**Product**
- A twin delta pick-and-place cell: two delta robots in one guarded frame lift single fruit and vegetables off an infeed and lay them on a takeaway belt.
- For packhouses that can't find enough packers in season. Their own fitters keep the cell running, and a stopped line costs them more than a dear part.

**Goals**
- 100 picks a minute from the whole cell.
- Goods 50 to 75 mm across, up to 0.5 kg.
- Each robot carries 3 kg at 5 g, gripper included, on a tool flange to ISO 9409-1-31.5-4-M5.
- Wearing parts come out with hand tools, without cutting or breaking a bond.

**Must fit**
- Our feeder reaches into the infeed: 380 mm wide, 105 mm high with fruit on it, underside 830 mm above the floor.
- Packed goods pass to a conveyor at 810 mm.
- Missed goods leave by themselves, onto a return belt at 120 mm.
- Floor 6.5 × 1.8 m with the doors shut, ceiling 2.6 m, at most 1.3 t.
- Supply: 400 V three-phase, air at 6 bar.

**Environment and safety**
- Hosed down daily: no standing water, electrical units to IP65.
- No hand reaches a moving part: ISO 13857, ISO 13854, EN 620. Door locks to ISO 14119.
- A locked door withstands a pull of 250 N at its handle.
- People step on low rails: 1,000 N on any frame or stand rail within 300 mm of the floor.

**Volume, cost and making**
- 15 cells a year.
- A premium product: uptime and hygiene come before price.
- Our trade is stainless fabrication with a small machine shop. Tooling that needs hundreds of pieces to pay for itself is out. Two fitters with a hoist build each cell.

# The design

**The 1.2 second pick**

1. **Time and force.** Each robot has 1.2 s a pick. Two crossings of 0.63 m and four lifts of 0.16 to 0.2 m take 2 × 0.23 + 4 × 0.12 = 0.94 s at 5 g. The fingers swing 24° twice at 200°/s, which adds 0.24 s. That uses nearly all the time, so 5 g is the design case. The flange then sees 3 × 6 × 9.81 ≈ 180 N downward, or 150 N sideways.

**Two lanes through one guarded frame**

2. **Lanes run lengthwise, side by side.** The feeder needs an opening 115 mm high, and ISO 13857 keeps such an opening 850 mm from danger. With lanes across the cell, the gripper's sweep of ±562 mm would make it 2 × (562 + 850) = 2.8 m deep, against 1.8 m allowed. Lengthwise, the tunnels use the long side, and the second robot takes what the first leaves.

3. **Spools carry the fruit in.** On a flat belt fruit rolls, and finger tips stop at its surface. Spools of 100 mm at 133 mm pitch leave gaps of 33 mm between their discs. The centre of a 50 mm fruit that lies on the discs rests √(75² − 66.5²) = 35 mm above the axles, and the tips can go 13 mm below the spools' tops. At 0.5 m/s, 3.8 places pass each second. The chains, spools and fruit weigh about 85 kg; at a friction of 0.25 they need 209 N × 0.17 m = 36 Nm of the gearmotor's 60 Nm.

4. **Missed fruit slides out.** The chute falls at 28° (tangent 0.53), enough for a friction of 0.5. Its mouth is 160 mm above the floor.

**A frame that sheds water and stays still**

5. **Rails stand on a corner.** Flat rails would hold water. The frame is welded 304: 100 mm posts and 75 mm square rails. The worst robot mount sees about 800 N: a third of the robot's 640 N, 245 N sideways 1.2 m below it over an arm of 0.62 m, and about 100 N for the moving arms. At the middle of a 1,300 mm beam with a 4 mm wall (I = 0.90 × 10⁶ mm⁴) this gives 0.21 mm. A 2 mm wall would give nearly twice that, so only the low and waist rails, which carry no robot, have 2 mm.

6. **Conveyors stand on their own feet.** They slide in from the end as finished units, and the frame needn't carry them.

**Arms that move little mass**

7. **Arm lengths and drives.** Upper arms of 325 mm and forearms of 885 mm cover a cylinder 1,100 mm across and 250 mm high, which the controller cuts short near the rails and the other robot. With 3 kg at the flange and about 2 kg of platform, rods and shaft, 5 g asks 5 × 6 × 9.81 = 294 N.
   - Shared by three arms this is 32 Nm at each shoulder; all on one arm it is 96 Nm. Slanting forearms and the arms' own inertia add to both.
   - A 1 kW servo through a 25:1 reducer gives 72 Nm rated and 215 Nm peak, at 720°/s. The reducer bears 290 Nm.
   - At 215 Nm the elbow carries 662 N. The 50 × 46 mm carbon tube then sees 662 × 225 / 3,480 = 43 MPa where it leaves its hub.

8. **Open ball joints.** Sealed joints would hide grease and dirt. Here 13 mm stainless balls run in dry acetal liners, and springs hold each pair of rods on. Half of 662 N, 33 mm from a stud's 6.4 mm relief, gives 425 MPa if the seat takes nothing, so the studs, of 420 stainless, must be hardened. The model sets no hardness yet; it must follow from a fatigue sum with the relief's notch and the tightening load.

9. **The turning motor stays on the base.** On the platform, motor and reducer would add 2.8 kg, almost the whole payload. A telescopic shaft reaches down instead. It spans 672 to 1,074 mm between its universal joints and leans 39° at most; the joints allow 45°.
   - It must slide and resist twist, so it uses closed aluminium tubes: a pair from above and a larger one between them from below.
   - At full length and 11 Nm they twist 11 × (0.449/364 + 0.449/390) = 0.026 rad, or 1.5°. This is the axis's soft spot.

10. **Soft fingers.** Three opposed pairs close by air and open by vacuum, from one valve on each base. They are bought.

**Hands out, cables up**

11. **Guards.** Polycarbonate doors and end panels close the bays. Clear hoods and steel tunnels cover the conveyor ends, and decks close the gaps beside the belt. The stand's bearers lie 103 mm from the spools, as ISO 13854 asks 100 mm for a hand. The controller keeps each gripper about 13 mm from the rails and 26 mm from the other gripper.

12. **Cables and hoses.** Each servo has one hybrid cable, laid along the roof beams, outside the arms' sweep. All drop beside the left rear post and rise from drip loops into sockets under one box. The servo drives, controller and safety relay stand in a separate cabinet. The gripper's air tube follows a forearm, with a loop for half a turn each way.

**Making, at 15 cells a year**
- Frame and stands: sawn tube, welded. Coped ends are milled.
- Side plates and guards: laser-cut 304 with simple folds, so no dies of their own.
- Robot parts: milled or turned, mostly from 6061, and anodised. Tubes are bonded into long sleeves or over spigots.
- Drive covers: vacuum-formed ABS. One cheap male tool serves 90 a year, and the flanks must lean outward to release.
- Hoods and decks: PET, laser-cut and bent hot. Doors: routed polycarbonate.
- Bought: servos, reducers, gearmotors, universal joints, bearings, chains, spools, belt, switches.

**Assembly and service**
1. Weld the frame and set it on its feet.
2. Build each base with its drives, hoist it to its three pads and bolt it from above.
3. Screw on the upper arms; fit the central shaft, the platform and the rods, then hook in the springs. Add the gripper.
4. Slide in the spool conveyor, then the belt conveyor. This needs a clear aisle about as long as they are.
5. Fit hoods, end panels, doors and plugs.
- In service, rods unhook by hand. Worn liners are punched out through the back of the rod ends, and each spool axle comes out alone.

**Check against the brief**
- 100 picks a minute: to be tested. The sum leaves almost no margin unless the path's corners are rounded.
- Goods of 50 to 75 mm: **missed at the small end.** Between two rows of discs a round fruit under 52 mm can drop through: at 50 mm it needs 50 + √(25² − 20²) = 65 mm, and half the pitch is 66.5 mm. Hollow spools without gaps between their discs would hold it with its middle 35 mm above the axles, in reach of the tips, but load the chains with more weight. Nothing then keeps the fruit from rolling sideways off their ends, so that is to be tested too. The feeder must also lay the fruit on the middle 120 mm, where the discs are; the buyer has yet to say whether it can. Holding 0.5 kg at 5 g is to be tested.
- 3 kg at 5 g: not shown yet. The peak of 215 Nm is over twice the 96 Nm of one arm, but the torque at the edge of the work space, with slanting forearms and the inertia of arms and rotors, must be worked out before release; motor heating and the hold of the open ball joints are to be tested. Tool flange: met, with four M5 on 31.5 mm, a 20 mm recess and a 5 mm dowel hole.
- Feeder: met; the tunnel is open from 825 to 940 mm, and 409 mm wide. Packing conveyor: met; goods leave at 814.5 mm. Return belt: met.
- Size: met, 5.9 × 1.58 × 2.31 m, without the control cabinet, which needs a place of its own, still to be agreed with the buyer. Mass: estimated at 1,000 kg, perhaps 15 % more; to be weighed.
- Step load: met. The longest low rail of the stand sees 1,000 × 1,480 / 4 / 5,100 = 73 MPa, the frame's low rails 31 MPa; 304 yields at about 205 MPa.
- Door pull: the key sits under the handle, so the pull goes straight to the lock; to be tested. The locks have coded keys with tamper-proof screws; ISO 14119 is to be validated with the safety circuit.
- Guard distances at the tunnels and the chute: met, against 850 mm. The belt tunnels have 960 mm and the chute 860 mm. In the feed tunnel a hand must pass 700 mm of floor, then 195 mm down past its edge to the spools: 895 mm with the chain at full take-up.
- Hands from below and over the top: missed. The chains' return run between the posts, the gap under the rear waist rail and the roof are open, and the arms rise within reach over the top rails. The line's risk assessment must cover all three, but first the cell must close them: with slotted sheet under and beside the return runs of the chains and the belt, a strip from the rear waist rail to the spool conveyor, and screens on the top rails, as high as ISO 13857 asks for the raised arms. The model below has none of the changes that this list still calls for, and it can't be released without them.
- EN 620: the drums' nips are filled to within 5 mm; the return rollers are still to be assessed.
- No standing water: missed in places. The frame's rails drain, and so do the slotted floors of the guards and the feed tunnel. The tunnel's slots are 14 mm wide and lie at least 270 mm from the spools, where ISO 13857 asks 120 mm. The stand's low rails and ties are round tube of 60 × 2 mm, as square tube would hold water on its flat top. The flat base plates, their screw pockets and the stand's top rails, struts and bearers still hold some. The base plates need a milled fall between their seats, and plugs in the pockets; these leave only 1 mm above the screws' heads, so they must become deeper first. The stand's upper tubes must become round too. At the drive end a strut coped to a round rail would run into the leg, so their places have to be worked out.
- Supply: met; 400 V feeds the cabinet, and air at 6 bar the valves.
- IP65: the servos, reducers, gearmotors, valves, stop buttons, door switches and plugs are bought to IP65 or better. The cabinet, which isn't in the model, must be ordered to IP65 too. The whole is to be tested.
- Hand-tool service: met for rod joints, chain guides, rollers and the belt. A welded belt would have to be cut, so this one closes with a hinge, though that is harder to clean. Its pin pulls out toward the spools, over the deck's edge, which lies 6 mm below the belt. Retaining compound would bond the bearings, so they have only a sliding fit in the platform, and its shoulder and the lock nut hold them lengthwise; whether their outer rings creep, or let wash water past, is to be tested. Their inner rings are pressed on the spindle, and the lower one sits 1 mm from the flange, so the spindle needs room there for a puller's jaws. The central shaft's sliding blocks are missed: they are bedded in silicone, which a seal that doesn't stick must replace.
- Cost: not costed.

design.py (build123d, millimetres) builds the pieces and their assembly, and ends with product, the parts list, where each made piece names the folder of its shop programs. Its other words: bodies: what moves as one, the first standing still; joins: how the copies of a body hold; joints: a tree, each at 0 in the pose drawn; stops: copies that meet at the end of a range; loops: pins that close a linkage; couples: gears, screws, belts and cables; springs: their two ends; cables: drawn only; order: each copy with the way it comes from, and how far; show: about six seconds of the product at work; yearly: how many are made in a year; spec: the ratings, loads, sizes and flows of such a product; drives: what moves each axis; tools: tool points with their payload; tolerances: datums, sizes and fits that matter, by piece. Part 1 of 5:

FILE: design.py
"""Twin delta pick-and-place cell: a welded stainless frame, two four-axis delta robots, a spool conveyor and a belt."""

from functools import cache
from math import acos, asin, atan2, copysign, cos, degrees, hypot, pi, radians, sin, sqrt, tan
from typing import NamedTuple

from build123d import *


# ---- Frame
POST, POST_WALL, POST_R = 100, 5, 10
POST_PITCH, POST_Y = 1300, 625
POST_BOTTOM, POST_TOP = 55, 2165
RAIL, RAIL_WALL, RAIL_R = 75, 4, 8  # square tube stood on a corner, so that water runs off
LONG_RAIL_WALL = 2  # the low and the waist rails carry no robot
LOW_Z, WAIST_Z, END_RAIL_Z, TOP_Z = 200, 860, 1040, 2095
BRACE_D, BRACE_WALL, BRACE_Z, BRACE_ANGLE = 73, 2.1, 1600, 45
BRACE_COPE = 30  # how far a brace climbs the flanks of its rail
BEAM_TIP = 10  # a coped beam ends this far from the middle of a cross rail
PAD_W, PAD_T, PAD_REACH, PAD_NOSE, PAD_HEEL = 70, 32, 62, 26, 32
CAP_T, SIDE_T, STRAP_T, FOOT_PLATE_T = 3.04, 4.76, 6.35, 20  # stock plate and flat bar
FOOT_D, FOOT_H, FOOT_THREAD, FOOT_TOP = 80, 20, 20, 75
BOX_Z, BOX_W, BOX_H, BOX_D, BOX_EAR = 650, 480, 140, 140, 38  # the connector box, behind the left rear post
BOX_BOLTS = [(x, y) for x in (-228, 228) for y in (-98, 98)]
SOCKET_D, SOCKET_H, SOCKET_PITCH, SOCKET_COLUMNS = 26, 12, 44, 10  # all on its underside, with room for fingers round each plug
POWER_ROW, SIGNAL_ROW, GLAND_ROW, GLAND_COLUMNS = 114, 70, 26, (0, 1, 2, 3, 4, 8, 9)
LUG_D, LUG_T, LUG_L, EARTH_HOLE = 12, 1, 24, 6.6  # ring terminal
FRAME_EARTH, BASE_EARTH, BELT_EARTH, SPOOL_EARTH = (90, -125), (-90, -40), (-1150, -20), (-1200, 60)  # each on its plate

# ---- Doors
DOOR_Z, DOOR_W, DOOR_H, DOOR_R, DOOR_GAP = 1470, 1190, 1200, 20, 1
DOOR_T = 12  # frameless: a pull of 50 N lifts a locked door's free corner by less than 25
DOOR_HOLE, DOOR_SLOT = 6.2, 4  # the screws are a close fit sideways; at the outer hinges the panel grows along slots when warm
HINGE_X, HINGE_PITCH, HINGE_H, LEAF_W, LEAF_T, KNUCKLE_D = 1251, 485, 50, 37, 7, 12
HINGE_HOLE_X, HINGE_HOLE_Z, DOOR_EDGE = 25, 15, 6
HANDLE_X, HANDLE_PITCH, HANDLE_W, HANDLE_H = 82, 112, 22, 42
SWITCH_L, SWITCH_H, SWITCH_T, SWITCH_BACK, SWITCH_LID = 126, 86, 37, 16, 5
SWITCH_HEAD, SWITCH_HEAD_UP = 26, 14
SWITCH_HOLES = [(22, -34), (72, 36), (22, 34), (72, -36)]  # from the switch's face, and up
LID_SCREWS = [(19, -6), (47, 37), (92, -37), (92, 37), (120, -37), (120, 37)]
M12_COLLAR, M12_THREAD_L, PLUG_D, PLUG_L, PLUG_LEG, LEAD_PLUG_L, LEAD_D = 5, 10, 15, 30, 34, 45, 6  # IEC 61076-2-101
LEAD_RISE, LEAD_LOOP, COUPLING_UP = 105, {1: 190, 2: 80}, {1: -20, 2: 210}  # for the two right doors
KEY_PLATE_W, KEY_PLATE_L = 36, 136
KEY_T, KEY_W, KEY_REACH, KEY_FOOT, KEY_PITCH, KEY_PLAY = 3, 18, 34, 6, 40, 3  # the switch's own coded actuator
BUFFER_D, BUFFER_SEAT, BUFFER_Z = 24, 11, 62  # the doors shut on these, and their keys stay clear of the switches

# ---- End panels, hoods and stop buttons
PANEL_W, PANEL_TOP, PANEL_T, PANEL_HOLE = 1230, 2090, 6, 11
PANEL_BOTTOM, PANEL_TONGUE, PANEL_GAP = 800, 763, 2  # the tongue comes down between the conveyors, and closes the end of the deck
BOSS_D, BOSS_L, BOSS_Y, BOSS_Z = 20, 20, 598, (880, 1255, 1860)
HOOD_TOP, HOOD_T, HOOD_BEND, HOOD_HOLE, HOOD_LAP = 945, 5, 5, 8, 45  # clear hoods over the ends of both conveyors
TUNNEL_H = 115  # goods pass the guards through tunnels of this height, whose mouths are 850 or more from all that can hurt, ISO 13857 table 4
BELT_HOOD_NOTCH, BELT_HOOD_TAB, BELT_HOOD_SCREWS = 54, 30, [(-780, 50), (-440, 50), (-90, 50)]  # from the drum's shaft
SPOOL_HOOD_TAB, SPOOL_HOOD_SCREWS = -195, [(-160, 134), (80, 134)]  # from the sprockets' shaft
STOP_W, STOP_H, STOP_AT, STOP_ON_HOOD = 68, 54, (-450, 1200), 250
CAMERA_D, CAMERA_H, CAMERA_LIGHT_D, CAMERA_ON_HOOD = 56, 70, 72, -250
EAR_PITCH, EAR_W, EAR_T = 90, 24, 3  # of the stop buttons and the camera

# ---- Robots
ROBOT_X, ROBOT_Y, SHOULDER_Z = (-675, 625), 25, 1925
ARM_ANGLES = (-90, 30, 150)
SHOULDER_R, UPPER_ARM, FOREARM, PLATFORM_R, ROD_GAP = 205, 325, 885, 52, 116
SHOULDER_RANGE = (-47, 99)
# The controller holds each platform in a cylinder under its robot, cut short by limits measured from the middle of the cell:
# the turning gripper then clears the rails, the guards and the other gripper, and the shoulders and the central shaft stay within their ranges
WORK_D, WORK_Z, WORK_X, WORK_Y = 1100, (-915, -665), (140, 1110), 435
PARKED = ((-367, -254, -756), (-363, -293, -748))  # each platform, from its robot's centre
BASE_UNDER, BASE_T, BASE_TIP_R, BASE_NOTCH_U, BASE_NOTCH_T = 80, 25.4, 95, 190, 35
MOUNT_S, GLAND_S = 355, 200  # s runs along a drive's axis, from the plane of its arm
GLAND_HOLE, GLAND_PITCH, GLAND_T = 44, 56, 10  # a servo's plug passes through the hole
GAUGE_AT, GAUGE_D, GAUGE_DEPTH = (102, 11), 10, 10  # a hole under the base, for the gauge that zeroes the fourth axis
VALVE_AT, VALVE_PITCH = (-150, 20), 36
VALVE_COIL, VALVE_PORTS = (16, 0, 50), [(-18, -10, 36), (-18, 10, 36)]
BRACKET_FACE, BRACKET_BACK, BRACKET_R, BRACKET_HALF, BRACKET_ROUND = 45, 65, 73, 78, 5
ZERO_PIN_U, ZERO_PIN_D = 53, 6  # the arm is level when its sleeve rests on a pin in this hole
CHEEK_IN, CHEEK_FROM, CHEEK_S = 61, 20, 113
RIM_S, RIM_PLAY, RIM_SCREW_ANGLE = 84, 0.5, 20
BRACKET_SCREWS, BRACKET_DOWELS = (-58, -20, 20, 58), (-39, 39)
COVER_WALL, COVER_PIVOT = 2.5, 95
GASKET_T, COVER_GAP = 3, 2  # the sponge strip, free and squeezed
# A cover's sections fan out round its tip: s at the top, s and height of the keel, half widths at the top and at the belly, height of the belly's curve.
COVER_ROWS = [  # the flank leans out all the way up
    (50, 50, -72, 77, 72, 72), (72, 72, -72, 77.5, 72, 72), (95, 95, -72, 78, 72, 72), (140, 140, -72, 80, 72, 72), (185, 185, -74, 82, 73, 74),
    (230, 230, -87, 85, 76, 84), (275, 275, -106, 88, 80, 100), (315, 320, -116, 90, 84, 112), (338, 365, -114, 92, 86, 122),
    (348, 407, -94, 92, 88, 140), (353, 435, -50, 93, 89, 153), (355, 443, 4, 94, 89, 123), (357, 446, 56, 93, 90, 98), (357, 448, 95, 94, 93, 80)]
FACET = ((446, 30), (418, -80))  # s and height of two points of the flat on the cover's tip
STAY_W, STAY_H, STAY_BACK, STAY_SCREWS, TIP_SCREWS = 12, 50, 405, (413, 429), (66, 42)
TIP_S, TIP_DRAFT, TIP_PLAY = 448.6, 5.5, 0.6  # the tip under the base plate
HUB_R, HUB_SEAT, HUB_TOP, HUB_PILOT_D, HUB_PILOT_H, HUB_PCD = 32, 35, 18, 31.5, 4, 50  # pilot, screw circle and dowel of ISO 9409-1-50
HUB_PILOT_PLAY = 0.1  # so that pilot and dowel go in together
DOWEL_D, DOWEL_L, HUB_DOWEL_IN = 6, 24, 16
SLEEVE_D, SLEEVE_END, SLEEVE_FLOOR = 56, 100, 50
ARM_TUBE_D, ARM_TUBE_BORE = 50, 46
ELBOW_D, ELBOW_IN, ELBOW_OUT, ELBOW_SPIGOT, ELBOW_HOLLOW = 54, 18, 13, 35, 38
STUD_SEAT, BALL_D, STUD_NECK, STUD_HEX, STUD_HEX_L, STUD_THREAD_L = 26, 13, 7, 13, 10, 14
ROD_D, ROD_BORE = 16, 13
END_D, END_TIP, END_SHOULDER, END_L, END_MOUTH_D, END_FLOOR = 24, 12, 64, 96, 19, 64
END_FLAT, END_FLAT_TO, END_RAMP_TO, END_ROUND = 1, 12, 38, 5  # the flat lies past the ball's centre
LINER_D, LINER_GRIP, LINER_FLOOR, LINER_HOLE = 15.5, 0.09, 7.8, 5
PUSH_OUT_D = 7  # wider than the liner's hole, so that a punch bears on the liner's floor
STIRRUP_AT = 60  # so that the springs clear the raised arm
STIRRUP_WIRE, STIRRUP_HALF, STIRRUP_REACH, STIRRUP_BEND, STIRRUP_GAP = 2.5, 17.5, 29, 5, 8
BUSH_D, BUSH_GRIP, BUSH_LAND, BUSH_WAIST = 5, 0.04, 4, 4.8  # only a land at each end is a press fit
LINER_PLAY, BUSH_PLAY = 0.16, 0.2  # as turned: pressing in closes each bore by its grip
AIR_TUBE_D, TIE_BAND, TIE_W, TIES_AT = 6, 1.2, 4, (150, 685)
SPRING_D, SPRING_WIRE, SPRING_PITCH, SPRING_COILS, SPRING_FREE = 11, 1.6, 12.5, 18, 46
PLATFORM_T, PLATFORM_NOSE, PLATFORM_WAIST, PLATFORM_HUB_D, PLATFORM_UNDER = 14, 8, 31, 36, 27
PLATFORM_CONE_D, PLATFORM_WINDOW = 84, 19
BEARING_BORE, BEARING_D, BEARING_W, BEARING_RING = 17, 30, 7, 21.2  # 6903-2RS
RING_SHOULDER_D, RING_SPACER_D, RING_SPACER_BORE = 27, 20, 17.1
FLANGE_D, FLANGE_TOP, FLANGE_FACE, FLANGE_PCD, FLANGE_RECESS, RECESS_DEPTH = 40, -28, -44, 31.5, 20, 4  # ISO 9409-1-31.5-4-M5
TOOL_DOWEL_D, TOOL_DOWEL_L, TOOL_DOWEL_IN = 5, 28, 10
SLINGER_D, SLINGER_T, SLINGER_GAP, LOCK_NUT_D, LOCK_NUT_T = 38, 2, 0.6, 28, 5
UPPER_CROSS_Z, LOWER_CROSS_Z = 50, 43
YOKE_D, YOKE_L, YOKE_FORK, YOKE_EAR, YOKE_GAP, YOKE_PIN = 25, 28, 14.5, 11, 15, 6
STUB_W, STUB_D, STUB_PLAY, STUB_END = 12, 15.5, 0.04, 15  # a square carries the torque into each yoke
CLAMP_AT, CLAMP_Z, CLAMP_D, CLAMP_W, CLAMP_SLIT = 12, 22, 10, 15, 1  # each hub is slit at a corner of its square, and a screw draws it shut
# The central shaft: a pair of hollow rods from above, and between them one larger tube from below; closed sections, stiff in torsion
ROD_STOCK, TUBE_STOCK, SHAFT_ROD_AT, SHAFT_L = (15, 25), (20, 30), 20.5, 570
SHAFT_TURNS = (180, 90)  # how each robot's shaft is set on its squares
SHAFT_WALL, SHAFT_SKIM = 1.5, 0.2  # of the drawn stock, and what is milled off each face, so that it slides true
SHAFT_CORNER = 4  # round enough to clear the corners of a milled window
HEAD_T, HEAD_RIM, HEAD_SPIGOT, SPIGOT_PLAY = 4, 1, 18, 0.3  # the spigots are bonded into the tubes, and close them
BLOCK_L, BLOCK_W, BLOCK_T, BLOCK_R, BLOCK_ROUND, BLOCK_SEAM = 66, 43, 24, 10, 2, 1.2
BLOCK_FLOOR, WINDOW_R = 3, 2.5  # each free end sits in a blind pocket, bedded with its cross screw in food-grade silicone, so that no wash water gets in
BLOCK_PLAY = 0.1  # of the tubes in pockets and windows; their hard coat takes 0.03 of it
FLAT_BAND = 0.025  # each way, on the tubes' faces and on the flats that they meet
SPACER_D, LONG_SPACER, MANIFOLD_D, MANIFOLD_T, MANIFOLD_POSTS, MANIFOLD_WEB_R = 10, 42, 62, 22, 12, 8
LONG_SPACER_R, LONG_SPACER_ANGLES, INLET_ANGLE, SPARE_ANGLE = 25, (60, 120, 240, 300), 150, 270
PORT_D, PORT_L, AIR_BORE, OUTLET_Z, OUTLET_R, OUTLET_BORE = 10, 7, 4, 16, 8, 2.5  # M10 x 1 ports
FINGER_PITCH, FINGER_Y, FINGER_RAIL_W, FINGER_RAIL_L, FINGER_BRIDGE = 63, 50, 50, 200, 60
FINGER_W, FINGER_T, FINGER_BASE_H, FINGER_L, FINGER_RIB, FINGER_STEM = 46, 38, 21, 68, 15, 16
FINGER_TIP, FINGER_WALL = 5, 4
LEAD_IN, GLUE_PLAY, RUN_PLAY = 0.5, 0.2, 0.1


class Servo(NamedTuple):
    frame: float
    length: float
    pilot: float
    pcd: float
    screw: float
    shaft: float
    key: float


BIG = Servo(80, 190, 70, 90, 6, 19, 6)  # 1 kW with brake
SMALL = Servo(60, 150, 50, 70, 4, 14, 5)  # 400 W
SERVO_FLANGE, SERVO_SHAFT_L, SERVO_SOCKET = 10, 32, 50
REDUCER_D, REDUCER_FLANGE_D, REDUCER_FLANGE_T, REDUCER_PCD, REDUCER_END = 90, 118, 7, 109, 150
SEAL_S, SEAL_CORD = 58, 2
TURN_PILOT, TURN_FLANGE_D, TURN_FLANGE_T, TURN_PCD, TURN_END = 40, 96, 8, 84, 130  # the fourth reducer
ARM_RATIO, TURN_RATIO = 25, 10

# ---- Conveyors
SPAN = 400  # between the side plates of either conveyor
SHAFT_D, JOURNAL_D, JOURNAL_END, DRIVE_END = 30, 25, 244, 345
DRIVE_KEY_W, DRIVE_KEY_H, DRIVE_KEY_L, DRIVE_KEY_AT, DRIVE_KEY_SEAT = 8, 7, 50, 292, 4  # DIN 6885
UNIT_PITCH, UNIT_T, UNIT_RING_D, UNIT_RING_FROM, UNIT_RING_TO, UNIT_SCREW_Z = 99, 16, 34, 2, 36, 31.5  # 205 flange bearing
LOBE, LOBE_IN, LOBE_OUT, TORQUE_ARM = 68, 125, 75, 110
BELT_TAKE_UP, CHAIN_TAKE_UP = (15, 25), (10, 68)  # inward and outward; the chains' is enough to take out a spool with its links
UNIT_D, JACK_W, JACK_T, JACK_AT, JACK_L, CHAIN_JACK_L = 68, 25, 20, 60, 80, 120  # a screw pushes each idle bearing along its slots
BELT_Y, DRUM_Z, BELT_W, BELT_T = -325, 773.5, 370, 2
DRUM_X = 2200  # the belt runs out through a tunnel at each end, whose mouth is 960 from the grippers' sweep
DRUM_D, DRUM_L, DRUM_WALL, DRUM_RECESS, CROWN, CROWN_L = 88.9, 376, 3, 4, 0.4, 90
BELT_SIDE_UP, BELT_SIDE_DOWN = 37, 61
CLEAT_L, CLEAT_W, CLEAT_H, CLEAT_ANGLE, CLEAT_PITCH, CLEAT_ROWS, CLEAT_PAIR = 40, 5, 3, 35, 155, (-110, 110), 80
IDLER_X, IDLER_Z = (-1650, -720, 90, 1020, 1650), 727  # rollers carry the return run
IDLER_D, IDLER_RING, IDLER_TUBE, IDLER_AXLE, IDLER_COLLAR = 70, 30, 24, 14, 5  # their rings run between the rows of cleats
NIP_W, NIP_T, NIP_NOSE, NIP_GAP, NIP_SCREWS = 70, 15, 1, 4, (-58, -86)  # a bar fills the nip inside the belt, at the idle drum, EN 620
TRANSFER_FROM, TRANSFER_TOP, TRANSFER_BEND, TRANSFER_SCREWS = 34, 41, 4, [(44, 58), (62, 58)]  # from the drive drum's shaft; goods slide over this plate onto the next conveyor
BED_PANS, BED_L, BED_X, BED_T, BED_FLANGE, BED_BEND = 5, 867, 8, 1.52, 35, 2  # the bed ends 5 from the drive drum, and so closes its nip
DECKS, DECK_GAP, DECK_LAP = 3, 4, 22  # blue sheets on both sides of the belt keep hands from reaching up into the cell, and drain through their gaps
DECK_Z, DECK_OUT, DECK_FALL, LEDGE_Z, LEDGE_OUT, LEDGE_FALL, LEDGE_RISE = 790, 200, 26, 816, 38, 2, 40
DECK_SCREW_X, DECK_SCREW_Z, DECK_HOLE = 230, 804, 6.5  # from each sheet's middle
LEG_X, LEG, LEG_WALL, LEG_BOTTOM, LEG_TOP, LEG_THREAD = (-1950, -1295, -165, 965, 1950), 35, 2, 270, 650, 16
STRAP_BOLT_Z, STRAP_UP, STRAP_STRAIGHT, STRAP_JOG, STRAP_ANGLE, STRAP_BEND, STRAP_LAP = 740, 45, 30, 20, 30, 10, 40
STRAP_W, STRAP_HOLE, STRAP_BOLTS = 30, 9, (0, 32)
TIE_Z, TIE_H, TIE_T = 412, 75, 6
SPOOL_X, SPOOL_Y, SPROCKET_Z = -30, 300, 596
SPOOL_PITCH, RUN_PITCHES, WRAP_PITCHES = 133, 28, 4
CHAIN_STANDS = -0.25  # pitches from the top of the idle sprockets to the first axle
SPOOL_D, SPOOL_DISC, SPOOL_DISC_PITCH, SPOOL_NECK, SPOOL_COLLAR = 100, 22, 50, 36, 12
SPOOL_BORE, SPOOL_PLAY = 24, 0.3  # the spool runs free on its hub
AXLE_D, AXLE_GRIP = 14, 0.09
AXLE_KNURL = (-70, -55)  # under the end of the hub that goes on first
CHAIN_Y, CHAIN_W, CHAIN_H, CHAIN_BOSS, CHAIN_BARREL, CHAIN_PIN, LINKS_A_PITCH = 170, 40, 28, 2, 20, 6.4, 2
PIN_SEAT, PIN_SEAT_D = 5, 10.5  # an axle's screw sits deep in its pin, so that no head stands out
CHAIN_POCKET, CHAIN_BACK, LINK_NOTCH = 16, 5, 4  # the teeth stand in pockets between the barrels
SPROCKET_T, TOOTH_TIP, TOOTH_OVER, SPROCKET_HUB_D, SPROCKET_HUB_L, COLLAR_D = 12, 8, 4.5, 70, 52, 35
GUIDE_L, GUIDE_SHELF, GUIDE_T, GUIDE_WALL, GUIDE_CAP, GUIDE_X = 3250, 50, 20, 8, 35, (-1530, -465, 465, 1530)
GUIDE_RAMP, GUIDE_FLARE = 60, 45  # each end is cut back, to lift the chain on and steer it in
HANGER_W, GUIDE_SLOT = 50, 12  # the strips grow along their slots when warm
RETURN_RAIL, RETURN_RAIL_T = 40, 3
SHIELD_IN, SHIELD_OUT, SHIELD_DOWN, ACCESS_D = 200, 155, 235, 13  # a side plate's end, from its shaft, and its holes for the axles' screws
SPOOL_SIDE_DOWN = 11
SHROUD_IN, SHROUD_OUT, SHROUD_DEPTH, SHROUD_GAP, SHROUD_T = 192, 30, 44, 5, 1.9  # boxes in a sprocket between the two runs of its chain
SHROUD_TAPER = (50, 8.5)  # its corners clear the chain's wrap
# The end guards are measured from the sprockets' shaft; the floor and the infeed's wall stay 125 from the spools at full take-up, ISO 13854
GUARD_FROM, GUARD_TO, GUARD_FLOOR, GUARD_NOTCH, GUARD_SCREWS = 106, 345, 346, 135, [(-80, -205), (135, -205), (135, 110)]
GUARD_T, GUARD_BEND, GUARD_LAP = 1.52, 2, 3  # the cheeks stand proud of the walls, for the weld
INFEED_WALL, INFEED_CHAMFER, INFEED_MOUTH = 415, 200, 1115  # the line's feeder reaches through the tunnel, to over the spools
CHUTE_LIP, CHUTE_SLOPE, CHUTE_L = (235, -30), 28, 860  # goods with friction up to 0.5 slide out by themselves
DRAIN_L, DRAIN_W, DRAIN_PITCH = 140, 14, 50
TRAY_X, TRAY_L, TRAY_Z, TRAY_W, TRAY_H, TRAY_WIRE, TRAY_MESH = 700, 2200, 400, 66, 56, 4, 100
STAND, STAND_WALL, STAND_R = 60, 2, 6
STAND_X, STAND_FRONT = (-1765, -225, 1285, 1800), -20
STAND_LOW_Z, STAND_TOP_Z, PACKER = 87, 495, 50
BEARER_X = (-1630, -930, -225, 530, 1285)  # level with the shafts, over 100 from the spools of both runs, ISO 13854

# ---- Sizes that follow
BAY = POST_PITCH - POST
RAIL_CORNER = RAIL / sqrt(2)
BASE_TOP = BASE_UNDER + BASE_T
PAD_Z = SHOULDER_Z + BASE_TOP
MOUNT_R = hypot(SHOULDER_R, MOUNT_S)
BEAM_Y = (ROBOT_Y - SHOULDER_R + PAD_REACH, ROBOT_Y + MOUNT_R + PAD_REACH)
BEAM_L = POST_PITCH - 2 * BEAM_TIP
BRACE_RISE = TOP_Z - BRACE_Z
DOOR_Y = POST_Y + POST / 2 + DOOR_GAP  # the inner face of a door
PIN_Y = DOOR_Y + DOOR_T + LEAF_T
STUD_REACH = ROD_GAP / 2 - STUD_SEAT
BEARING_Z = (-PLATFORM_UNDER, PLATFORM_T / 2 - BEARING_W)  # one flush with each end of the platform's bore
SPRING_L = ROD_GAP - 2 * STIRRUP_REACH - STIRRUP_WIRE  # between the stirrups' bars
SPRING_FITTED = SPRING_L + 2 * STIRRUP_WIRE  # inside the hooks, as the free length is
SHAFT_FROM = YOKE_L + HEAD_T
POCKET_DEPTH = BLOCK_T - BLOCK_FLOOR
BLOCK_FROM = SHAFT_FROM + SHAFT_L - POCKET_DEPTH
MANIFOLD_Z = FLANGE_FACE - MANIFOLD_POSTS - MANIFOLD_T
FINGER_PLATE_Z = MANIFOLD_Z - LONG_SPACER - SIDE_T
TEETH = 2 * WRAP_PITCHES * LINKS_A_PITCH
SPROCKET_R = SPOOL_PITCH / LINKS_A_PITCH / (2 * sin(pi / TEETH))
SPROCKET_X = RUN_PITCHES * SPOOL_PITCH / 2
TRACK = SPROCKET_R - CHAIN_H / 2  # the underside of the upper run
OUTSIDE = SPAN / 2 + SIDE_T
LEG_Y = OUTSIDE + STRAP_JOG - LEG / 2
STAND_Y = (STAND_FRONT, SPOOL_Y + OUTSIDE + SIDE_T + STAND / 2)
IDLER_Y = IDLER_Z - DRUM_Z
RETURN_SLOPE = degrees(asin(((DRUM_D + IDLER_D) / 2 + BELT_T) / hypot(DRUM_X - IDLER_X[-1], IDLER_Y)) + atan2(IDLER_Y, DRUM_X - IDLER_X[-1]))  # from each drum up to the first roller
PANEL_X = POST_PITCH + POST / 2 + BOSS_L  # the inner face of an end panel
DECK_PITCH = 2 * PANEL_X / DECKS
DECK_X = [(k - DECKS // 2) * DECK_PITCH for k in range(DECKS)]
DECK_SCREWS = [(x + s * DECK_SCREW_X, DECK_SCREW_Z - DRUM_Z) for x in DECK_X for s in (-1, 1)]

X, Y, Z = Vector(1, 0, 0), Vector(0, 1, 0), Vector(0, 0, 1)
UP = (Align.CENTER, Align.CENTER, Align.MIN)
DOWN = (Align.CENTER, Align.CENTER, Align.MAX)
PITCH = {3: 0.5, 4: 0.7, 5: 0.8, 6: 1, 8: 1.25, 10: 1.5, 12: 1.75, 16: 2, 20: 2.5}
PLUG_THREAD = 20


class Drilling(NamedTuple):
    """A hole from its mouth along its way. kind: drill, tap or ream; seat: a counterbore's diameter and depth."""
    at: tuple
    way: Vector
    d: float
    depth: float
    kind: str = "drill"
    blind: bool = False
    seat: tuple = None
    fine: float = None

    @property
    def pitch(self):
        return self.fine or PITCH[self.d]

    @property
    def drilled(self):
        """Diameter and depth of the drilling under a thread or a reamer."""
        if self.kind == "tap":
            return round(self.d - self.pitch + 0.01, 1), self.depth + 2.5 * self.pitch * self.blind
        return (round(self.d - 0.2, 1), self.depth + self.blind) if self.kind == "ream" else (self.d, self.depth)


def ring(pcd, count, first=0):
    return [polar(pcd / 2, first + 360 * k / count) for k in range(count)]


def polar(r, angle):
    return r * cos(radians(angle)), r * sin(radians(angle))


def on_base(u, t, angle):
    """A point of one arm's side, u outward and t along the shoulder, on top of the base plate."""
    return tuple(Vector(u, t, BASE_TOP).rotate(Axis.Z, angle))


def threads(holes):
    return [{"male": False, "d": h.d, "pitch": h.pitch, "from": list(h.at), "to": list(Vector(h.at) + h.way * h.depth)} for h in holes if h.kind == "tap"]


def male(d, pitch, start, end, place=Pos()):
    return [{"male": True, "d": d, "pitch": pitch, "from": list((place * Pos(0, 0, start)).position), "to": list((place * Pos(0, 0, end)).position)}]


# ---- Holes, each in its piece's coordinates
HINGE_SCREWS_Z = [DOOR_Z - POST_BOTTOM + k * HINGE_PITCH + z for k in (-1, 0, 1) for z in (-HINGE_HOLE_Z, HINGE_HOLE_Z)]
CORNER_POST_HOLES = {side: [Drilling((side * (POST_PITCH - HINGE_X - HINGE_HOLE_X), -POST / 2, z), Y, 6, POST_WALL + 1, "tap") for z in HINGE_SCREWS_Z] for side in (1, -1)}
CENTRE_POST_HOLES = [Drilling((side * POST / 2, POST_Y - DOOR_Y + y, DOOR_Z - POST_BOTTOM + z), X * -side, d, POST_WALL + 1, "tap") for side in (1, -1)
                     for d, y, z in [*[(5, SWITCH_BACK + y, z) for y, z in SWITCH_HOLES], *[(6, SIDE_T + BUFFER_D / 2, s * BUFFER_Z) for s in (-1, 1)]]]
BOSS_HOLES = [Drilling((0, 0, BOSS_L), -Z, 8, BOSS_L, "tap")]
PAD_HOLES = [Drilling((0, -PAD_REACH, PAD_T), -Z, 14.5, PAD_T)]
HANDLE_AT = HINGE_X - HANDLE_X
DOOR_HOLES = [(x, s * y) for x, y in ((HINGE_HOLE_X, HINGE_HOLE_Z), (HANDLE_AT, HANDLE_PITCH / 2)) for s in (-1, 1)]
DOOR_SLOTS = [(HINGE_HOLE_X, k * HINGE_PITCH + s * HINGE_HOLE_Z) for k in (-1, 1) for s in (-1, 1)]
KEY_AT = (HANDLE_X - (POST + SWITCH_T) / 2, -SWITCH_HEAD_UP)
KEY_HOLES = [Drilling((KEY_AT[0], KEY_AT[1] + s * KEY_PITCH / 2, SIDE_T), -Z, 5, SIDE_T, "tap") for s in (-1, 1)]
HANDLE_HOLES = [Drilling((0, s * HANDLE_PITCH / 2, 0), Z, 6, 12, "tap") for s in (-1, 1)]
BRACKET_MIDDLE = (BRACKET_FACE + BRACKET_BACK) / 2
BASE_HOLES = [
    *[Drilling(on_base(SHOULDER_R + u, -BRACKET_MIDDLE, a), -Z, 9, BASE_T, seat=(15, 9)) for a in ARM_ANGLES for u in BRACKET_SCREWS],
    *[Drilling(on_base(SHOULDER_R + u, -BRACKET_MIDDLE, a), -Z, 6.02, BASE_T, "ream") for a in ARM_ANGLES for u in BRACKET_DOWELS],
    *[Drilling(on_base(SHOULDER_R, -s, a), -Z, 5.5, BASE_T, seat=(10, 6)) for a in ARM_ANGLES for s in STAY_SCREWS],
    *[Drilling(on_base(SHOULDER_R, -MOUNT_S, a), -Z, 12, BASE_T, "tap") for a in ARM_ANGLES],
    *[Drilling(on_base(SHOULDER_R, s * GLAND_PITCH / 2 - GLAND_S, a), -Z, 5, 12, "tap", True) for a in ARM_ANGLES for s in (-1, 1)],
    *[Drilling((x, y, BASE_TOP), -Z, 5, 12, "tap", True) for x, y in ring(TURN_PCD, 4)],
    *[Drilling((VALVE_AT[0], VALVE_AT[1] + s * VALVE_PITCH / 2, BASE_TOP), -Z, 4, 10, "tap", True) for s in (-1, 1)],
    Drilling((*BASE_EARTH, BASE_TOP), -Z, 6, 12, "tap", True),
    Drilling((*GAUGE_AT, BASE_UNDER), Z, GAUGE_D, GAUGE_DEPTH, blind=True)]
GLANDS_AT = [on_base(SHOULDER_R, -GLAND_S, a)[:2] for a in ARM_ANGLES]
RIM_R = COVER_ROWS[0][4] - COVER_WALL - RIM_PLAY
RIM_WAYS = [Vector(s * cos(radians(RIM_SCREW_ANGLE)), -sin(radians(RIM_SCREW_ANGLE)), 0) for s in (-1, 1)]
RIM_MIDDLE = Z * (BRACKET_BACK + RIM_S) / 2
BRACKET_HOLES = [
    *[Drilling((x, y, BRACKET_BACK), -Z, 5, 11, "tap", True) for x, y in ring(REDUCER_PCD, 8, 22.5)],
    *[Drilling((u, BASE_UNDER, BRACKET_MIDDLE), -Y, 8, 16, "tap", True) for u in BRACKET_SCREWS],
    *[Drilling((u, BASE_UNDER, BRACKET_MIDDLE), -Y, DOWEL_D, 10, "ream", True) for u in BRACKET_DOWELS],
    Drilling((ZERO_PIN_U, -(SLEEVE_D + ZERO_PIN_D) / 2, BRACKET_FACE), Z, ZERO_PIN_D, 10, "ream", True)]
RIM_HOLES = [Drilling(tuple(RIM_MIDDLE + way * RIM_R), -way, 4, 10, "tap") for way in RIM_WAYS]
TIP_WAY = Vector(0, -sin(radians(TIP_DRAFT)), cos(radians(TIP_DRAFT)))
TIP_POINTS = [Vector(0, y, TIP_S - (BASE_UNDER - y) * tan(radians(TIP_DRAFT))) for y in TIP_SCREWS]
COVER_HOLES = [Drilling(tuple(p + way), -way, 5, COVER_WALL + 2) for p, way in [*[(RIM_MIDDLE + w * COVER_ROWS[0][4], w) for w in RIM_WAYS], *[(p, TIP_WAY) for p in TIP_POINTS]]]
STAY_HOLES = [Drilling((0, BASE_UNDER, s), -Y, 5, 12, "tap", True) for s in STAY_SCREWS]
STAY_TIP_HOLES = [Drilling(tuple(p - TIP_WAY * (COVER_WALL + TIP_PLAY)), -TIP_WAY, 4, 7, "tap", True) for p in TIP_POINTS]
HUB_HOLES = [Drilling((x, HUB_TOP, z), -Y, 6.6, HUB_TOP + HUB_SEAT, seat=(11, 6)) for x, z in ring(HUB_PCD, 8, 22.5)]
HUB_DOWEL = Drilling((-HUB_PCD / 2, -HUB_SEAT, 0), Y, DOWEL_D, HUB_DOWEL_IN, "ream", True)
ELBOW_HOLES = [Drilling((0, s * STUD_SEAT, 0), Y * -s, 8, STUD_THREAD_L + 2, "tap", True) for s in (-1, 1)]
PLATFORM_HOLES = [Drilling(tuple(Vector(PLATFORM_R, s * STUD_SEAT).rotate(Axis.Z, a)), (Y * -s).rotate(Axis.Z, a), 8, STUD_THREAD_L + 2, "tap", True) for a in ARM_ANGLES for s in (-1, 1)]
BUSH_HOLES = [Drilling((0, END_D / 2, STIRRUP_AT), -Y, BUSH_D, END_D, "ream")]
PUSH_OUT_HOLES = [Drilling((-LINER_FLOOR, 0, 0), -X, PUSH_OUT_D, END_D / 2 - LINER_FLOOR)]
FLANGE_HOLES = [*[Drilling((x, y, FLANGE_FACE), Z, 5, 8, "tap", True) for x, y in ring(FLANGE_PCD, 4)], Drilling((*polar(FLANGE_PCD / 2, 45), FLANGE_FACE), Z, TOOL_DOWEL_D + 0.01, 10, blind=True)]  # H7
ROD_PAIR, ON_AXIS = (-SHAFT_ROD_AT, SHAFT_ROD_AT), (0,)
SHAFT_HOLES = {stock: [Drilling((0, stock[1] / 2, BLOCK_FROM + BLOCK_T / 2), -Y, 3.4, stock[1])] for stock in (ROD_STOCK, TUBE_STOCK)}
BLOCK_SCREWS = {held: [Drilling((x, BLOCK_W / 2, BLOCK_T / 2), -Y, 3.4, BLOCK_W / 2, seat=(6.5, 3)) for x in held] for held in (ROD_PAIR, ON_AXIS)}
BLOCK_THREADS = {held: [Drilling((x, -BLOCK_W / 2, BLOCK_T / 2), Y, 3, BLOCK_W / 2, "tap") for x in held] for held in (ROD_PAIR, ON_AXIS)}
MANIFOLD_HOLES = [
    *[Drilling((x, y, 0), Z, 5.5, MANIFOLD_T + MANIFOLD_POSTS) for x, y in ring(FLANGE_PCD, 4)],
    *[Drilling((*polar(LONG_SPACER_R, a), 0), Z, 5, 10, "tap", True) for a in LONG_SPACER_ANGLES],
    *[Drilling((*polar(LONG_SPACER_R, a), MANIFOLD_T), -Z, 4.2, MANIFOLD_T / 2) for a in LONG_SPACER_ANGLES],
    Drilling((*polar(FLANGE_PCD / 2, 45), MANIFOLD_T), -Z, TOOL_DOWEL_D - 0.03, TOOL_DOWEL_IN, "ream", True)]
INLET_WAY = -Vector(*polar(1, INLET_ANGLE))
INLET_AT = (*polar(MANIFOLD_D / 2, INLET_ANGLE), MANIFOLD_T / 2)
AIR_PORTS = [Drilling(at, way, PORT_D, PORT_L + 1, "tap", True, fine=1) for at, way in ((INLET_AT, INLET_WAY), ((0, 0, 0), Z))]
SPARE_HOLES = [Drilling((*polar(MANIFOLD_D / 2, SPARE_ANGLE), MANIFOLD_T / 2), -Vector(*polar(1, SPARE_ANGLE)), 6, 7, "tap", True)]  # closed by a grub screw
AIR_WAYS = [Drilling(INLET_AT, INLET_WAY, AIR_BORE + 1, MANIFOLD_D / 2, blind=True), Drilling((0, 0, 0), Z, AIR_BORE + 2, 15, blind=True)]
OUTPUT_HOLES = [Drilling((x, y, HUB_SEAT), Z, 6, 12, "tap") for x, y in ring(HUB_PCD, 8, 22.5)]
ADAPTER_HOLES = {size: [Drilling((x, y, end), -Z, size.screw, 14, "tap") for x, y in ring(size.pcd, 4, 45)] for size, end in ((BIG, REDUCER_END), (SMALL, TURN_END))}
SOCKET_HOLES = {size: [Drilling((0, size.frame / 2 + 12, SERVO_SOCKET), -Y, PLUG_THREAD, 10, "tap", fine=1)] for size in (BIG, SMALL)}
CLAMP_OUT, CLAMP_WAY = Vector(*polar(1, 45)), Vector(*polar(1, -45))
CLAMP_MIDDLE = CLAMP_OUT * CLAMP_AT + Z * CLAMP_Z
CLAMP_HOLE = Drilling(tuple(CLAMP_MIDDLE - CLAMP_WAY * YOKE_D / 2), CLAMP_WAY, 4.5, YOKE_D / 2, seat=(7.5, 9))
CLAMP_THREAD = Drilling(tuple(CLAMP_MIDDLE + CLAMP_WAY * CLAMP_SLIT / 2), CLAMP_WAY, 4, (CLAMP_W - CLAMP_SLIT) / 2, "tap")
JACK_THREAD = [Drilling((JACK_T, 0, JACK_W / 2), -X, 10, JACK_T, "tap")]
NIP_UNDER = NIP_GAP - DRUM_D / 2
NIP_HOLES = [Drilling((x, NIP_UNDER + NIP_T / 2, s * SPAN / 2), Z * -s, 6, 18, "tap", True) for s in (1, -1) for x in NIP_SCREWS]
IDLER_HOLES = [Drilling((0, 0, s * SPAN / 2), Z * -s, 8, 18, "tap", True) for s in (1, -1)]
RING_HOLES = [Drilling((UNIT_RING_D / 2, 0, UNIT_SCREW_Z), -X, 6, 7, "tap")]
GUIDE_HOLES = [Drilling((x, 0, -GUIDE_T / 2), -Y, 6, 18, "tap", True) for x in GUIDE_X]
AXLE_END = CHAIN_Y - CHAIN_W / 2
AXLE_HOLES = [Drilling((0, 0, s * AXLE_END), Z * -s, 6, 17, "tap", True) for s in (1, -1)]
SPROCKET_HOLES = [Drilling((0, SPROCKET_HUB_D / 2, (SPROCKET_T - SPROCKET_HUB_L) / 2), -Y, 8, (SPROCKET_HUB_D - SHAFT_D) / 2 + 1, "tap")]


def belt_side_holes(way):
    ends = [(way * (DRUM_X + x), y, d) for d, screws in ((6, BELT_HOOD_SCREWS), (5, TRANSFER_SCREWS * (way > 0))) for x, y in screws]
    return [Drilling((x, y, SIDE_T), -Z, d, SIDE_T, "tap") for x, y, d in ends + [(x, y, 5) for x, y in DECK_SCREWS if x * way > 0]]


def spool_side_holes(way):
    return [Drilling((way * (SPROCKET_X + x), y, SIDE_T), -Z, 6, SIDE_T, "tap") for x, y in GUARD_SCREWS + SPOOL_HOOD_SCREWS]


def foot_hole(thread):
    return [Drilling((0, 0, FOOT_PLATE_T), -Z, thread, FOOT_PLATE_T, "tap")]


# ---- Features that many pieces share
def drill(holes):
    """Cuts the holes from the part being built."""
    tools = []
    for h in holes:
        mouth = Plane(h.at, z_dir=h.way)
        tools += [Solid.make_cylinder(d / 2, depth + 1, mouth.offset(-1)) for d, depth in {(h.d, h.depth), h.drilled, h.seat or h.drilled} if d >= h.d or h.blind]
    for tool in tools:
        add(tool, mode=Mode.SUBTRACT)


def half_section(points):
    """The half section of a round piece about z, from (radius, z) corners."""
    with BuildSketch(Plane.XZ) as section:
        with BuildLine():
            Polyline(*points, close=True)
        make_face()
    return section.sketch


def tube_section(width, wall, r, plane=Plane.XY, turn=0):
    with BuildSketch(plane) as section:
        RectangleRounded(width, width, r, rotation=turn)
        RectangleRounded(width - 2 * wall, width - 2 * wall, r - wall, rotation=turn, mode=Mode.SUBTRACT)
    return section.sketch


def disc(d, start, end, mode=Mode.ADD, at=((0, 0),)):
    """A cylinder along z in the part being built."""
    with Locations(*[(x, y, min(start, end)) for x, y in at]):
        Cylinder(d / 2, abs(end - start), align=UP, mode=mode)


def hexagon(across_flats, start, end):
    with BuildSketch(Plane.XY.offset(start)) as section:
        RegularPolygon(across_flats / 2, 6, major_radius=False)
    return section.sketch, end - start


def sleeve(d, bore, start, end):
    with BuildPart() as part:
        disc(d, start, end)
        disc(bore, start, end, Mode.SUBTRACT)
    return part.part


def square_tube(width, wall, r, length):
    """A length of square tube along x, about its middle."""
    with BuildPart() as part:
        extrude(tube_section(width, wall, r, Plane.YZ), length / 2, both=True)
    return part.part


def end_cap(width, r):
    with BuildPart() as part:
        with BuildSketch():
            RectangleRounded(width, width, r)
        extrude(amount=CAP_T)
    return part.part


def foot_plate(width, thread):
    with BuildPart() as part:
        Box(width, width, FOOT_PLATE_T, align=UP)
        drill(foot_hole(thread))
    return part.part


class Folded(NamedTuple):
    """Sheet that is bent at the corners of its middle line; these lie in xy, and its width along z."""
    corners: list
    width: float
    thickness: float = GUARD_T
    bend: float = GUARD_BEND

    @property
    def first_leg(self):
        """Its origin is the first corner, and x runs along the leg."""
        along = (Vector(self.corners[1]) - Vector(self.corners[0])).normalized()
        return Plane(Vector(self.corners[0]), x_dir=along, z_dir=Z.cross(along))


def folded(shape, cuts=None, depth=None):
    """The cuts are drawn on the first leg."""
    with BuildPart() as part:
        with BuildSketch():
            with BuildLine():
                FilletPolyline(*shape.corners, radius=shape.bend + shape.thickness / 2)
            trace(line_width=shape.thickness)
        extrude(amount=shape.width / 2, both=True)
        if cuts:
            extrude(shape.first_leg * cuts, depth or shape.thickness, both=True, mode=Mode.SUBTRACT)
    return part.part


# ---- Frame
def post(holes):
    with BuildPart() as part:
        extrude(tube_section(POST, POST_WALL, POST_R), POST_TOP - POST_BOTTOM)
        drill(holes)
    return part.part


def make_left_post():
    return post(CORNER_POST_HOLES[1])


def make_right_post():
    return post(CORNER_POST_HOLES[-1])


def make_centre_post():
    return post(CENTRE_POST_HOLES)


def make_post_cap():
    return end_cap(POST - POST_WALL, POST_R - POST_WALL / 2)


def make_post_foot_plate():
    return foot_plate(POST, FOOT_THREAD)

def make_long_rail():
    return square_tube(RAIL, LONG_RAIL_WALL, RAIL_R, BAY)


def make_top_rail():
    return square_tube(RAIL, RAIL_WALL, RAIL_R, BAY)


def make_cross_rail():
    return square_tube(RAIL, RAIL_WALL, RAIL_R, 2 * POST_Y - POST)


def robot_beam(meets_brace):
    with BuildPart() as part:
        extrude(tube_section(RAIL, RAIL_WALL, RAIL_R, Plane.YZ, 45), BEAM_L / 2, both=True)
        with BuildSketch(Plane.XZ):  # coped round the cross rails
            with GridLocations(POST_PITCH, 0, 2, 1):
                RectangleRounded(RAIL, RAIL, RAIL_R, rotation=45)
            if meets_brace:  # the lower tip stops at the side of a knee brace
                with Locations((-POST_PITCH / 2, 0)):
                    Rectangle(BRACE_D, RAIL, align=(Align.CENTER, Align.MAX))
        extrude(amount=RAIL, both=True, mode=Mode.SUBTRACT)
    return part.part


def make_front_beam():
    return robot_beam(True)


def make_rear_beam():
    return robot_beam(False)


BRACE_UPRIGHT = Rot(0, BRACE_ANGLE, 0)  # the frame's axes, as a brace sees them
BRACE_CUT = BRACE_RISE - RAIL_CORNER + BRACE_COPE


def make_knee_brace():
    with BuildPart() as part:
        with BuildSketch(Plane.YZ.offset(-BRACE_D)):
            Circle(BRACE_D / 2)
            Circle(BRACE_D / 2 - BRACE_WALL, mode=Mode.SUBTRACT)
        extrude(amount=2 * BRACE_RISE)
        split(bisect_by=Plane(BRACE_UPRIGHT * Plane.YZ.location))  # against the post
        split(bisect_by=Plane(BRACE_UPRIGHT * Pos(0, 0, BRACE_CUT)), keep=Keep.BOTTOM)
        with Locations(BRACE_UPRIGHT * Pos(BRACE_RISE, 0, BRACE_RISE) * Rot(45, 0, 0)):  # coped round the rail
            Box(BRACE_RISE, RAIL, RAIL, mode=Mode.SUBTRACT)
    return part.part


def make_robot_pad():
    with BuildPart() as part:
        with Locations((0, PAD_HEEL, 0)):
            Box(PAD_W, PAD_HEEL + PAD_REACH + PAD_NOSE, PAD_T, align=(Align.CENTER, Align.MAX, Align.MIN))
        with Locations(Pos(0, 0, TOP_Z - PAD_Z) * Rot(45, 0, 0)):  # cradles the beam
            Box(PAD_W, RAIL, RAIL, mode=Mode.SUBTRACT)
        drill(PAD_HOLES)
    return part.part


def make_box_plate():
    with BuildPart() as part:
        with BuildSketch():
            RectangleRounded(BOX_W, BOX_H + 2 * BOX_EAR, 8)
            with Locations(FRAME_EARTH):
                RectangleRounded(30, 40, 6)
                Circle(EARTH_HOLE / 2, mode=Mode.SUBTRACT)
            with Locations(*BOX_BOLTS):
                Circle(3.3, mode=Mode.SUBTRACT)
        extrude(amount=SIDE_T)
    return part.part


def socket(row, column):
    """On the box's underside; z points down, out of its mouth."""
    return Pos(((SOCKET_COLUMNS - 1) / 2 - column) * SOCKET_PITCH, -BOX_H / 2 - SOCKET_H, row) * Rot(90, 0, 0)


POWER_SOCKETS, SIGNAL_SOCKETS = ([socket(row, column) for column in range(SOCKET_COLUMNS)] for row in (POWER_ROW, SIGNAL_ROW))
POWER_HOLES = [Drilling(tuple(place.position), Y, PLUG_THREAD, 10, "tap", fine=1) for place in POWER_SOCKETS]


def m12_socket(places, collar=M12_COLLAR):
    """Adds a collar under each place, and a male thread over it, to the part being built."""
    with Locations(*places):
        Cylinder(9, collar, align=DOWN)
        Cylinder(6, M12_THREAD_L, align=UP)


def make_connector_box():
    with BuildPart() as part:
        with BuildSketch():
            RectangleRounded(BOX_W, BOX_H, 8)
        extrude(amount=BOX_D)
        Box(BOX_W, BOX_H + 2 * BOX_EAR, 2, align=UP)
        disc(6.6, 0, 2, Mode.SUBTRACT, BOX_BOLTS)
        with Locations((0, 0, BOX_D / 2)):
            Box(BOX_W - 8, BOX_H - 4, BOX_D - 4, mode=Mode.SUBTRACT)
        with Locations(*POWER_SOCKETS, *[socket(GLAND_ROW, column) for column in GLAND_COLUMNS]):
            Cylinder(SOCKET_D / 2, SOCKET_H, align=DOWN)
        drill(POWER_HOLES)
        m12_socket(SIGNAL_SOCKETS, SOCKET_H)
        with Locations(Plane((-BOX_W / 2, 0, BOX_D / 2), z_dir=-X)):  # the stop button
            Cylinder(14, 20, align=UP)
            with Locations((0, 0, 20)):
                Cylinder(20, 12, align=UP)
        with Locations((-20, 0, BOX_D)), GridLocations(0, 60, 1, 2):  # for the cabinet's power and signal cables
            Box(110, 36, 28, align=UP)
        disc(16, BOX_D, BOX_D + 25, at=[(65, 0)])  # for the air line
    return part.part


def make_earth_lug():  # its barrel points along -y
    with BuildPart() as part:
        disc(LUG_D, 0, LUG_T)
        Box(5, LUG_L, LUG_T, align=(Align.CENTER, Align.MAX, Align.MIN))
        with Locations(Plane((0, -LUG_L, 3.2), z_dir=Y)):
            Cylinder(3, LUG_L / 2, align=UP)
        disc(6.4, 0, LUG_T, Mode.SUBTRACT)
    return part.part


def levelling_foot(d, thread, top):
    with BuildPart() as part:
        revolve(half_section([(0, 0), (d / 2, 0), (d / 2, 5), (thread * 0.7, FOOT_H - 8), (0, FOOT_H - 8)]), Axis.Z)
        extrude(*hexagon(thread * 1.2, FOOT_H - 8, FOOT_H))
        disc(thread, FOOT_H, top)
    return part.part


def make_short_foot():
    return levelling_foot(FOOT_D, FOOT_THREAD, FOOT_TOP)


def make_long_foot():
    return levelling_foot(FOOT_D * 0.75, LEG_THREAD, LEG_BOTTOM + FOOT_TOP)


# ---- Doors: x runs from the hinge pins toward the handle, y up, z outward
def make_door_panel():
    with BuildPart() as part:
        with BuildSketch():
            with Locations((DOOR_EDGE + DOOR_W / 2, 0)):
                RectangleRounded(DOOR_W, DOOR_H, DOOR_R)
            with Locations(*DOOR_HOLES):
                Circle(DOOR_HOLE / 2, mode=Mode.SUBTRACT)
            with Locations(*DOOR_SLOTS):
                SlotCenterToCenter(DOOR_SLOT, DOOR_HOLE, rotation=90, mode=Mode.SUBTRACT)
        extrude(amount=DOOR_T)
    return part.part


def hinge_leaf(side, thickness):
    """One leaf, with the pin along y through the origin and its outer face on z = 0."""
    barrel = HINGE_H / 2
    with BuildPart() as part:
        with BuildSketch():
            with Locations((side * (LEAF_W + KNUCKLE_D / 2 + 0.2) / 2, 0)):
                RectangleRounded(LEAF_W - KNUCKLE_D / 2 - 0.2, HINGE_H, 3)
        extrude(amount=-thickness)
        for y, length in [(0, barrel - 0.2)] if side > 0 else [(s * barrel * 0.75, barrel / 2) for s in (-1, 1)]:
            with Locations((0, y, 0)):
                Cylinder(KNUCKLE_D / 2, length, rotation=(90, 0, 0))
                with Locations((side * KNUCKLE_D / 2, 0, 0)):
                    Box(KNUCKLE_D, length, KNUCKLE_D / 2 - 1, align=DOWN)
        if side > 0:
            Cylinder(3.05, HINGE_H, rotation=(90, 0, 0), mode=Mode.SUBTRACT)
        else:
            Cylinder(3, HINGE_H, rotation=(90, 0, 0))
        with Locations(*[(side * HINGE_HOLE_X, s * HINGE_HOLE_Z) for s in (-1, 1)]):
            CounterSinkHole(3.3, 6.72, thickness, 90)
    return part.part


def make_post_leaf():
    return hinge_leaf(-1, LEAF_T + DOOR_T + DOOR_GAP)


def make_door_leaf():
    return hinge_leaf(1, LEAF_T)


def make_handle():
    with BuildPart() as part:
        with BuildSketch(Plane.YZ):
            RectangleRounded(HANDLE_PITCH + HANDLE_W, 2 * HANDLE_H, 16)
            RectangleRounded(HANDLE_PITCH - HANDLE_W, 2 * HANDLE_H - 24, 8, mode=Mode.SUBTRACT)
        extrude(amount=HANDLE_W / 2, both=True)
        fillet(part.edges().filter_by(Axis.X, reverse=True), 4)
        split(bisect_by=Plane.XY)
        drill(HANDLE_HOLES)
    return part.part


def make_key_plate():
    """Lies on the inside of the door, under the handle's screws; it carries the key, and shuts on the buffers."""
    with BuildPart() as part:
        with BuildSketch():
            with Locations((KEY_AT[0] / 2, 0)):
                RectangleRounded(KEY_PLATE_W, KEY_PLATE_L, 3)
            with GridLocations(0, HANDLE_PITCH, 1, 2):
                Circle(3.3, mode=Mode.SUBTRACT)
        extrude(amount=SIDE_T)
        drill(KEY_HOLES)
    return part.part


def make_switch_key():
    with BuildPart() as part:
        with BuildSketch():
            SlotCenterToCenter(KEY_PITCH, 14, rotation=90)
            with GridLocations(0, KEY_PITCH, 1, 2):
                Circle(2.75, mode=Mode.SUBTRACT)
        extrude(amount=KEY_FOOT)
        Box(KEY_T, KEY_W, KEY_REACH, align=UP)
        chamfer(part.edges().filter_by(Axis.X).group_by(Axis.Z)[-1], KEY_PLAY)
        with Locations((0, 0, KEY_REACH - 6)), GridLocations(0, KEY_W / 2 - 1, 1, 2):  # the windows that turn the switch's cams, and lock it
            Box(KEY_T, KEY_W / 4, 8, align=DOWN, mode=Mode.SUBTRACT)
    return part.part


SWITCH_SOCKET = Pos(SWITCH_T / 2, 0, SWITCH_L + M12_COLLAR)


def make_door_switch():
    """Its back is on x = 0, its face toward the door on z = 0."""
    with BuildPart() as part:
        with BuildSketch(Plane.YZ):
            with Locations((0, SWITCH_L / 2)):
                RectangleRounded(SWITCH_H, SWITCH_L, 4)
        extrude(amount=SWITCH_T)
        chamfer(part.faces().sort_by(Axis.X)[-1].edges(), 1.5)
        with BuildSketch(Plane.YZ.offset(SWITCH_T - 2 * SWITCH_LID)):  # the seam of the lid
            with Locations((0, SWITCH_L / 2)):
                Rectangle(SWITCH_H + 2, SWITCH_L + 2)
                RectangleRounded(SWITCH_H - 1, SWITCH_L - 1, 3.5, mode=Mode.SUBTRACT)
        extrude(amount=0.6, mode=Mode.SUBTRACT)
        with Locations((0, SWITCH_HEAD_UP, 0)):  # the head, with a slot for the key in its face and a spare one in its side
            Box(SWITCH_T + 2, SWITCH_HEAD, SWITCH_HEAD + 4, align=(Align.MIN, Align.CENTER, Align.MIN))
            with Locations((SWITCH_T / 2, 0, 0)):
                Box(KEY_T + 2 * KEY_PLAY, KEY_W + 2 * KEY_PLAY, KEY_REACH - KEY_FOOT, align=UP, mode=Mode.SUBTRACT)
            with Locations((SWITCH_T, 0, SWITCH_HEAD - 5)):
                Box(10, KEY_W + 1, KEY_T + 2 * KEY_PLAY, mode=Mode.SUBTRACT)
        drill([Drilling((SWITCH_T, y, z), -X, 5.5, SWITCH_T, seat=(10, SWITCH_LID)) for z, y in SWITCH_HOLES])
        with Locations(*[(SWITCH_T, copysign(SWITCH_H / 2, y), z) for z, y in SWITCH_HOLES[1::2]]):
            Box(2 * SWITCH_LID, 14, 16, mode=Mode.SUBTRACT)
        with Locations(*[Plane((SWITCH_T, y, z), z_dir=X) for z, y in LID_SCREWS]):
            Cylinder(3.6, 2.5, align=DOWN, mode=Mode.SUBTRACT)
            with Locations((0, 0, -2.5)):
                Cone(3, 2, 2, align=UP)
        m12_socket([SWITCH_SOCKET])
    return part.part


def make_door_buffer():
    with BuildPart() as part:
        disc(BUFFER_D, 0, BUFFER_D)
        drill([Drilling((0, 0, BUFFER_D), -Z, 6.4, BUFFER_D, seat=(11, BUFFER_SEAT))])
    return part.part


def make_lead_plug():
    """A straight M12 plug."""
    with BuildPart() as part:
        disc(PLUG_D + 2, 0, M12_THREAD_L + 2)
        revolve(half_section([(0, 0), (PLUG_D / 2, 0), (PLUG_D / 2, PLUG_L), (4.5, LEAD_PLUG_L), (0, LEAD_PLUG_L)]), Axis.Z)
        disc(12, 0, M12_THREAD_L + 1, Mode.SUBTRACT)
        disc(LEAD_D, 0, LEAD_PLUG_L, Mode.SUBTRACT)
    return part.part


def m12_plug():
    """An angled M12 plug; its lead leaves along y."""
    with BuildPart() as part:
        disc(PLUG_D + 2, 0, M12_THREAD_L + 2)
        disc(PLUG_D, 0, PLUG_L + PLUG_D / 2)
        fillet(faces().sort_by(Axis.Z)[-1].edges(), 2)
        with Locations(Plane((0, 0, PLUG_L - 1), z_dir=Y)):
            Cone(PLUG_D / 2 - 1, 4.5, PLUG_LEG, align=UP)
        disc(12, 0, M12_THREAD_L + 1, Mode.SUBTRACT)
    return part.part


# ---- End panels and hoods. A panel has x across the cell and y up from the floor; a hood has its origin on a conveyor's shaft, x outward and y up
BOSSES_AT = [(s * BOSS_Y, z) for s in (-1, 1) for z in BOSS_Z]
EARS = [(s * EAR_PITCH / 2, 0) for s in (-1, 1)]
PANEL_STOP_HOLES = [(STOP_AT[0] + x, STOP_AT[1]) for x, _ in EARS]


def make_panel_boss():
    with BuildPart() as part:
        disc(BOSS_D, 0, BOSS_L)
        drill(BOSS_HOLES)
    return part.part


def make_end_panel():
    notch = OUTSIDE + HOOD_T + PANEL_GAP
    belt, spools = DRUM_Z + BELT_HOOD.top + PANEL_GAP, HOOD_TOP + PANEL_GAP
    with BuildPart() as part:
        with BuildSketch() as outline:
            Polygon((-PANEL_W / 2, PANEL_BOTTOM), (BELT_Y - notch, PANEL_BOTTOM), (BELT_Y - notch, belt), (BELT_Y + notch, belt), (BELT_Y + notch, PANEL_TONGUE),
                    (SPOOL_Y - notch, PANEL_TONGUE), (SPOOL_Y - notch, spools), (SPOOL_Y + notch, spools), (SPOOL_Y + notch, PANEL_BOTTOM),
                    (PANEL_W / 2, PANEL_BOTTOM), (PANEL_W / 2, PANEL_TOP), (-PANEL_W / 2, PANEL_TOP), align=None)
            fillet(outline.vertices(), HOOD_BEND + HOOD_T + PANEL_GAP)
        extrude(amount=PANEL_T)
        disc(PANEL_HOLE, 0, PANEL_T, Mode.SUBTRACT, BOSSES_AT)
        disc(HOOD_HOLE, 0, PANEL_T, Mode.SUBTRACT, PANEL_STOP_HOLES)
    return part.part


class Hood(NamedTuple):
    """Bent from one sheet: a roof, two sides and perhaps a flap over the outer end."""
    edge: list  # the lower edge of a side, from the end panel outward
    top: float
    screws: list
    roof_holes: list = []  # x, z and diameter
    flap: bool = False

    @property
    def corner(self):
        """Where the flap's bend begins, and how far down the flap reaches."""
        return self.edge[-1]


def spool_hood_edge(start):
    """It passes over the chain guide, and laps onto the side plate as far as the end guard."""
    lap, cap = TRACK - HOOD_LAP, TRACK + GUIDE_WALL + PANEL_GAP
    return [(start, cap), (SPOOL_HOOD_TAB, cap), (SPOOL_HOOD_TAB, lap), (GUARD_FROM - PANEL_GAP, lap)]


BELT_HOOD = Hood([(PANEL_X - DRUM_X, LOBE - HOOD_LAP), (-BELT_HOOD_NOTCH, LOBE - HOOD_LAP), (-BELT_HOOD_NOTCH, LOBE + PANEL_GAP), (0, LOBE + PANEL_GAP)],
                 DRUM_D / 2 + BELT_T + TUNNEL_H + HOOD_T, BELT_HOOD_SCREWS)
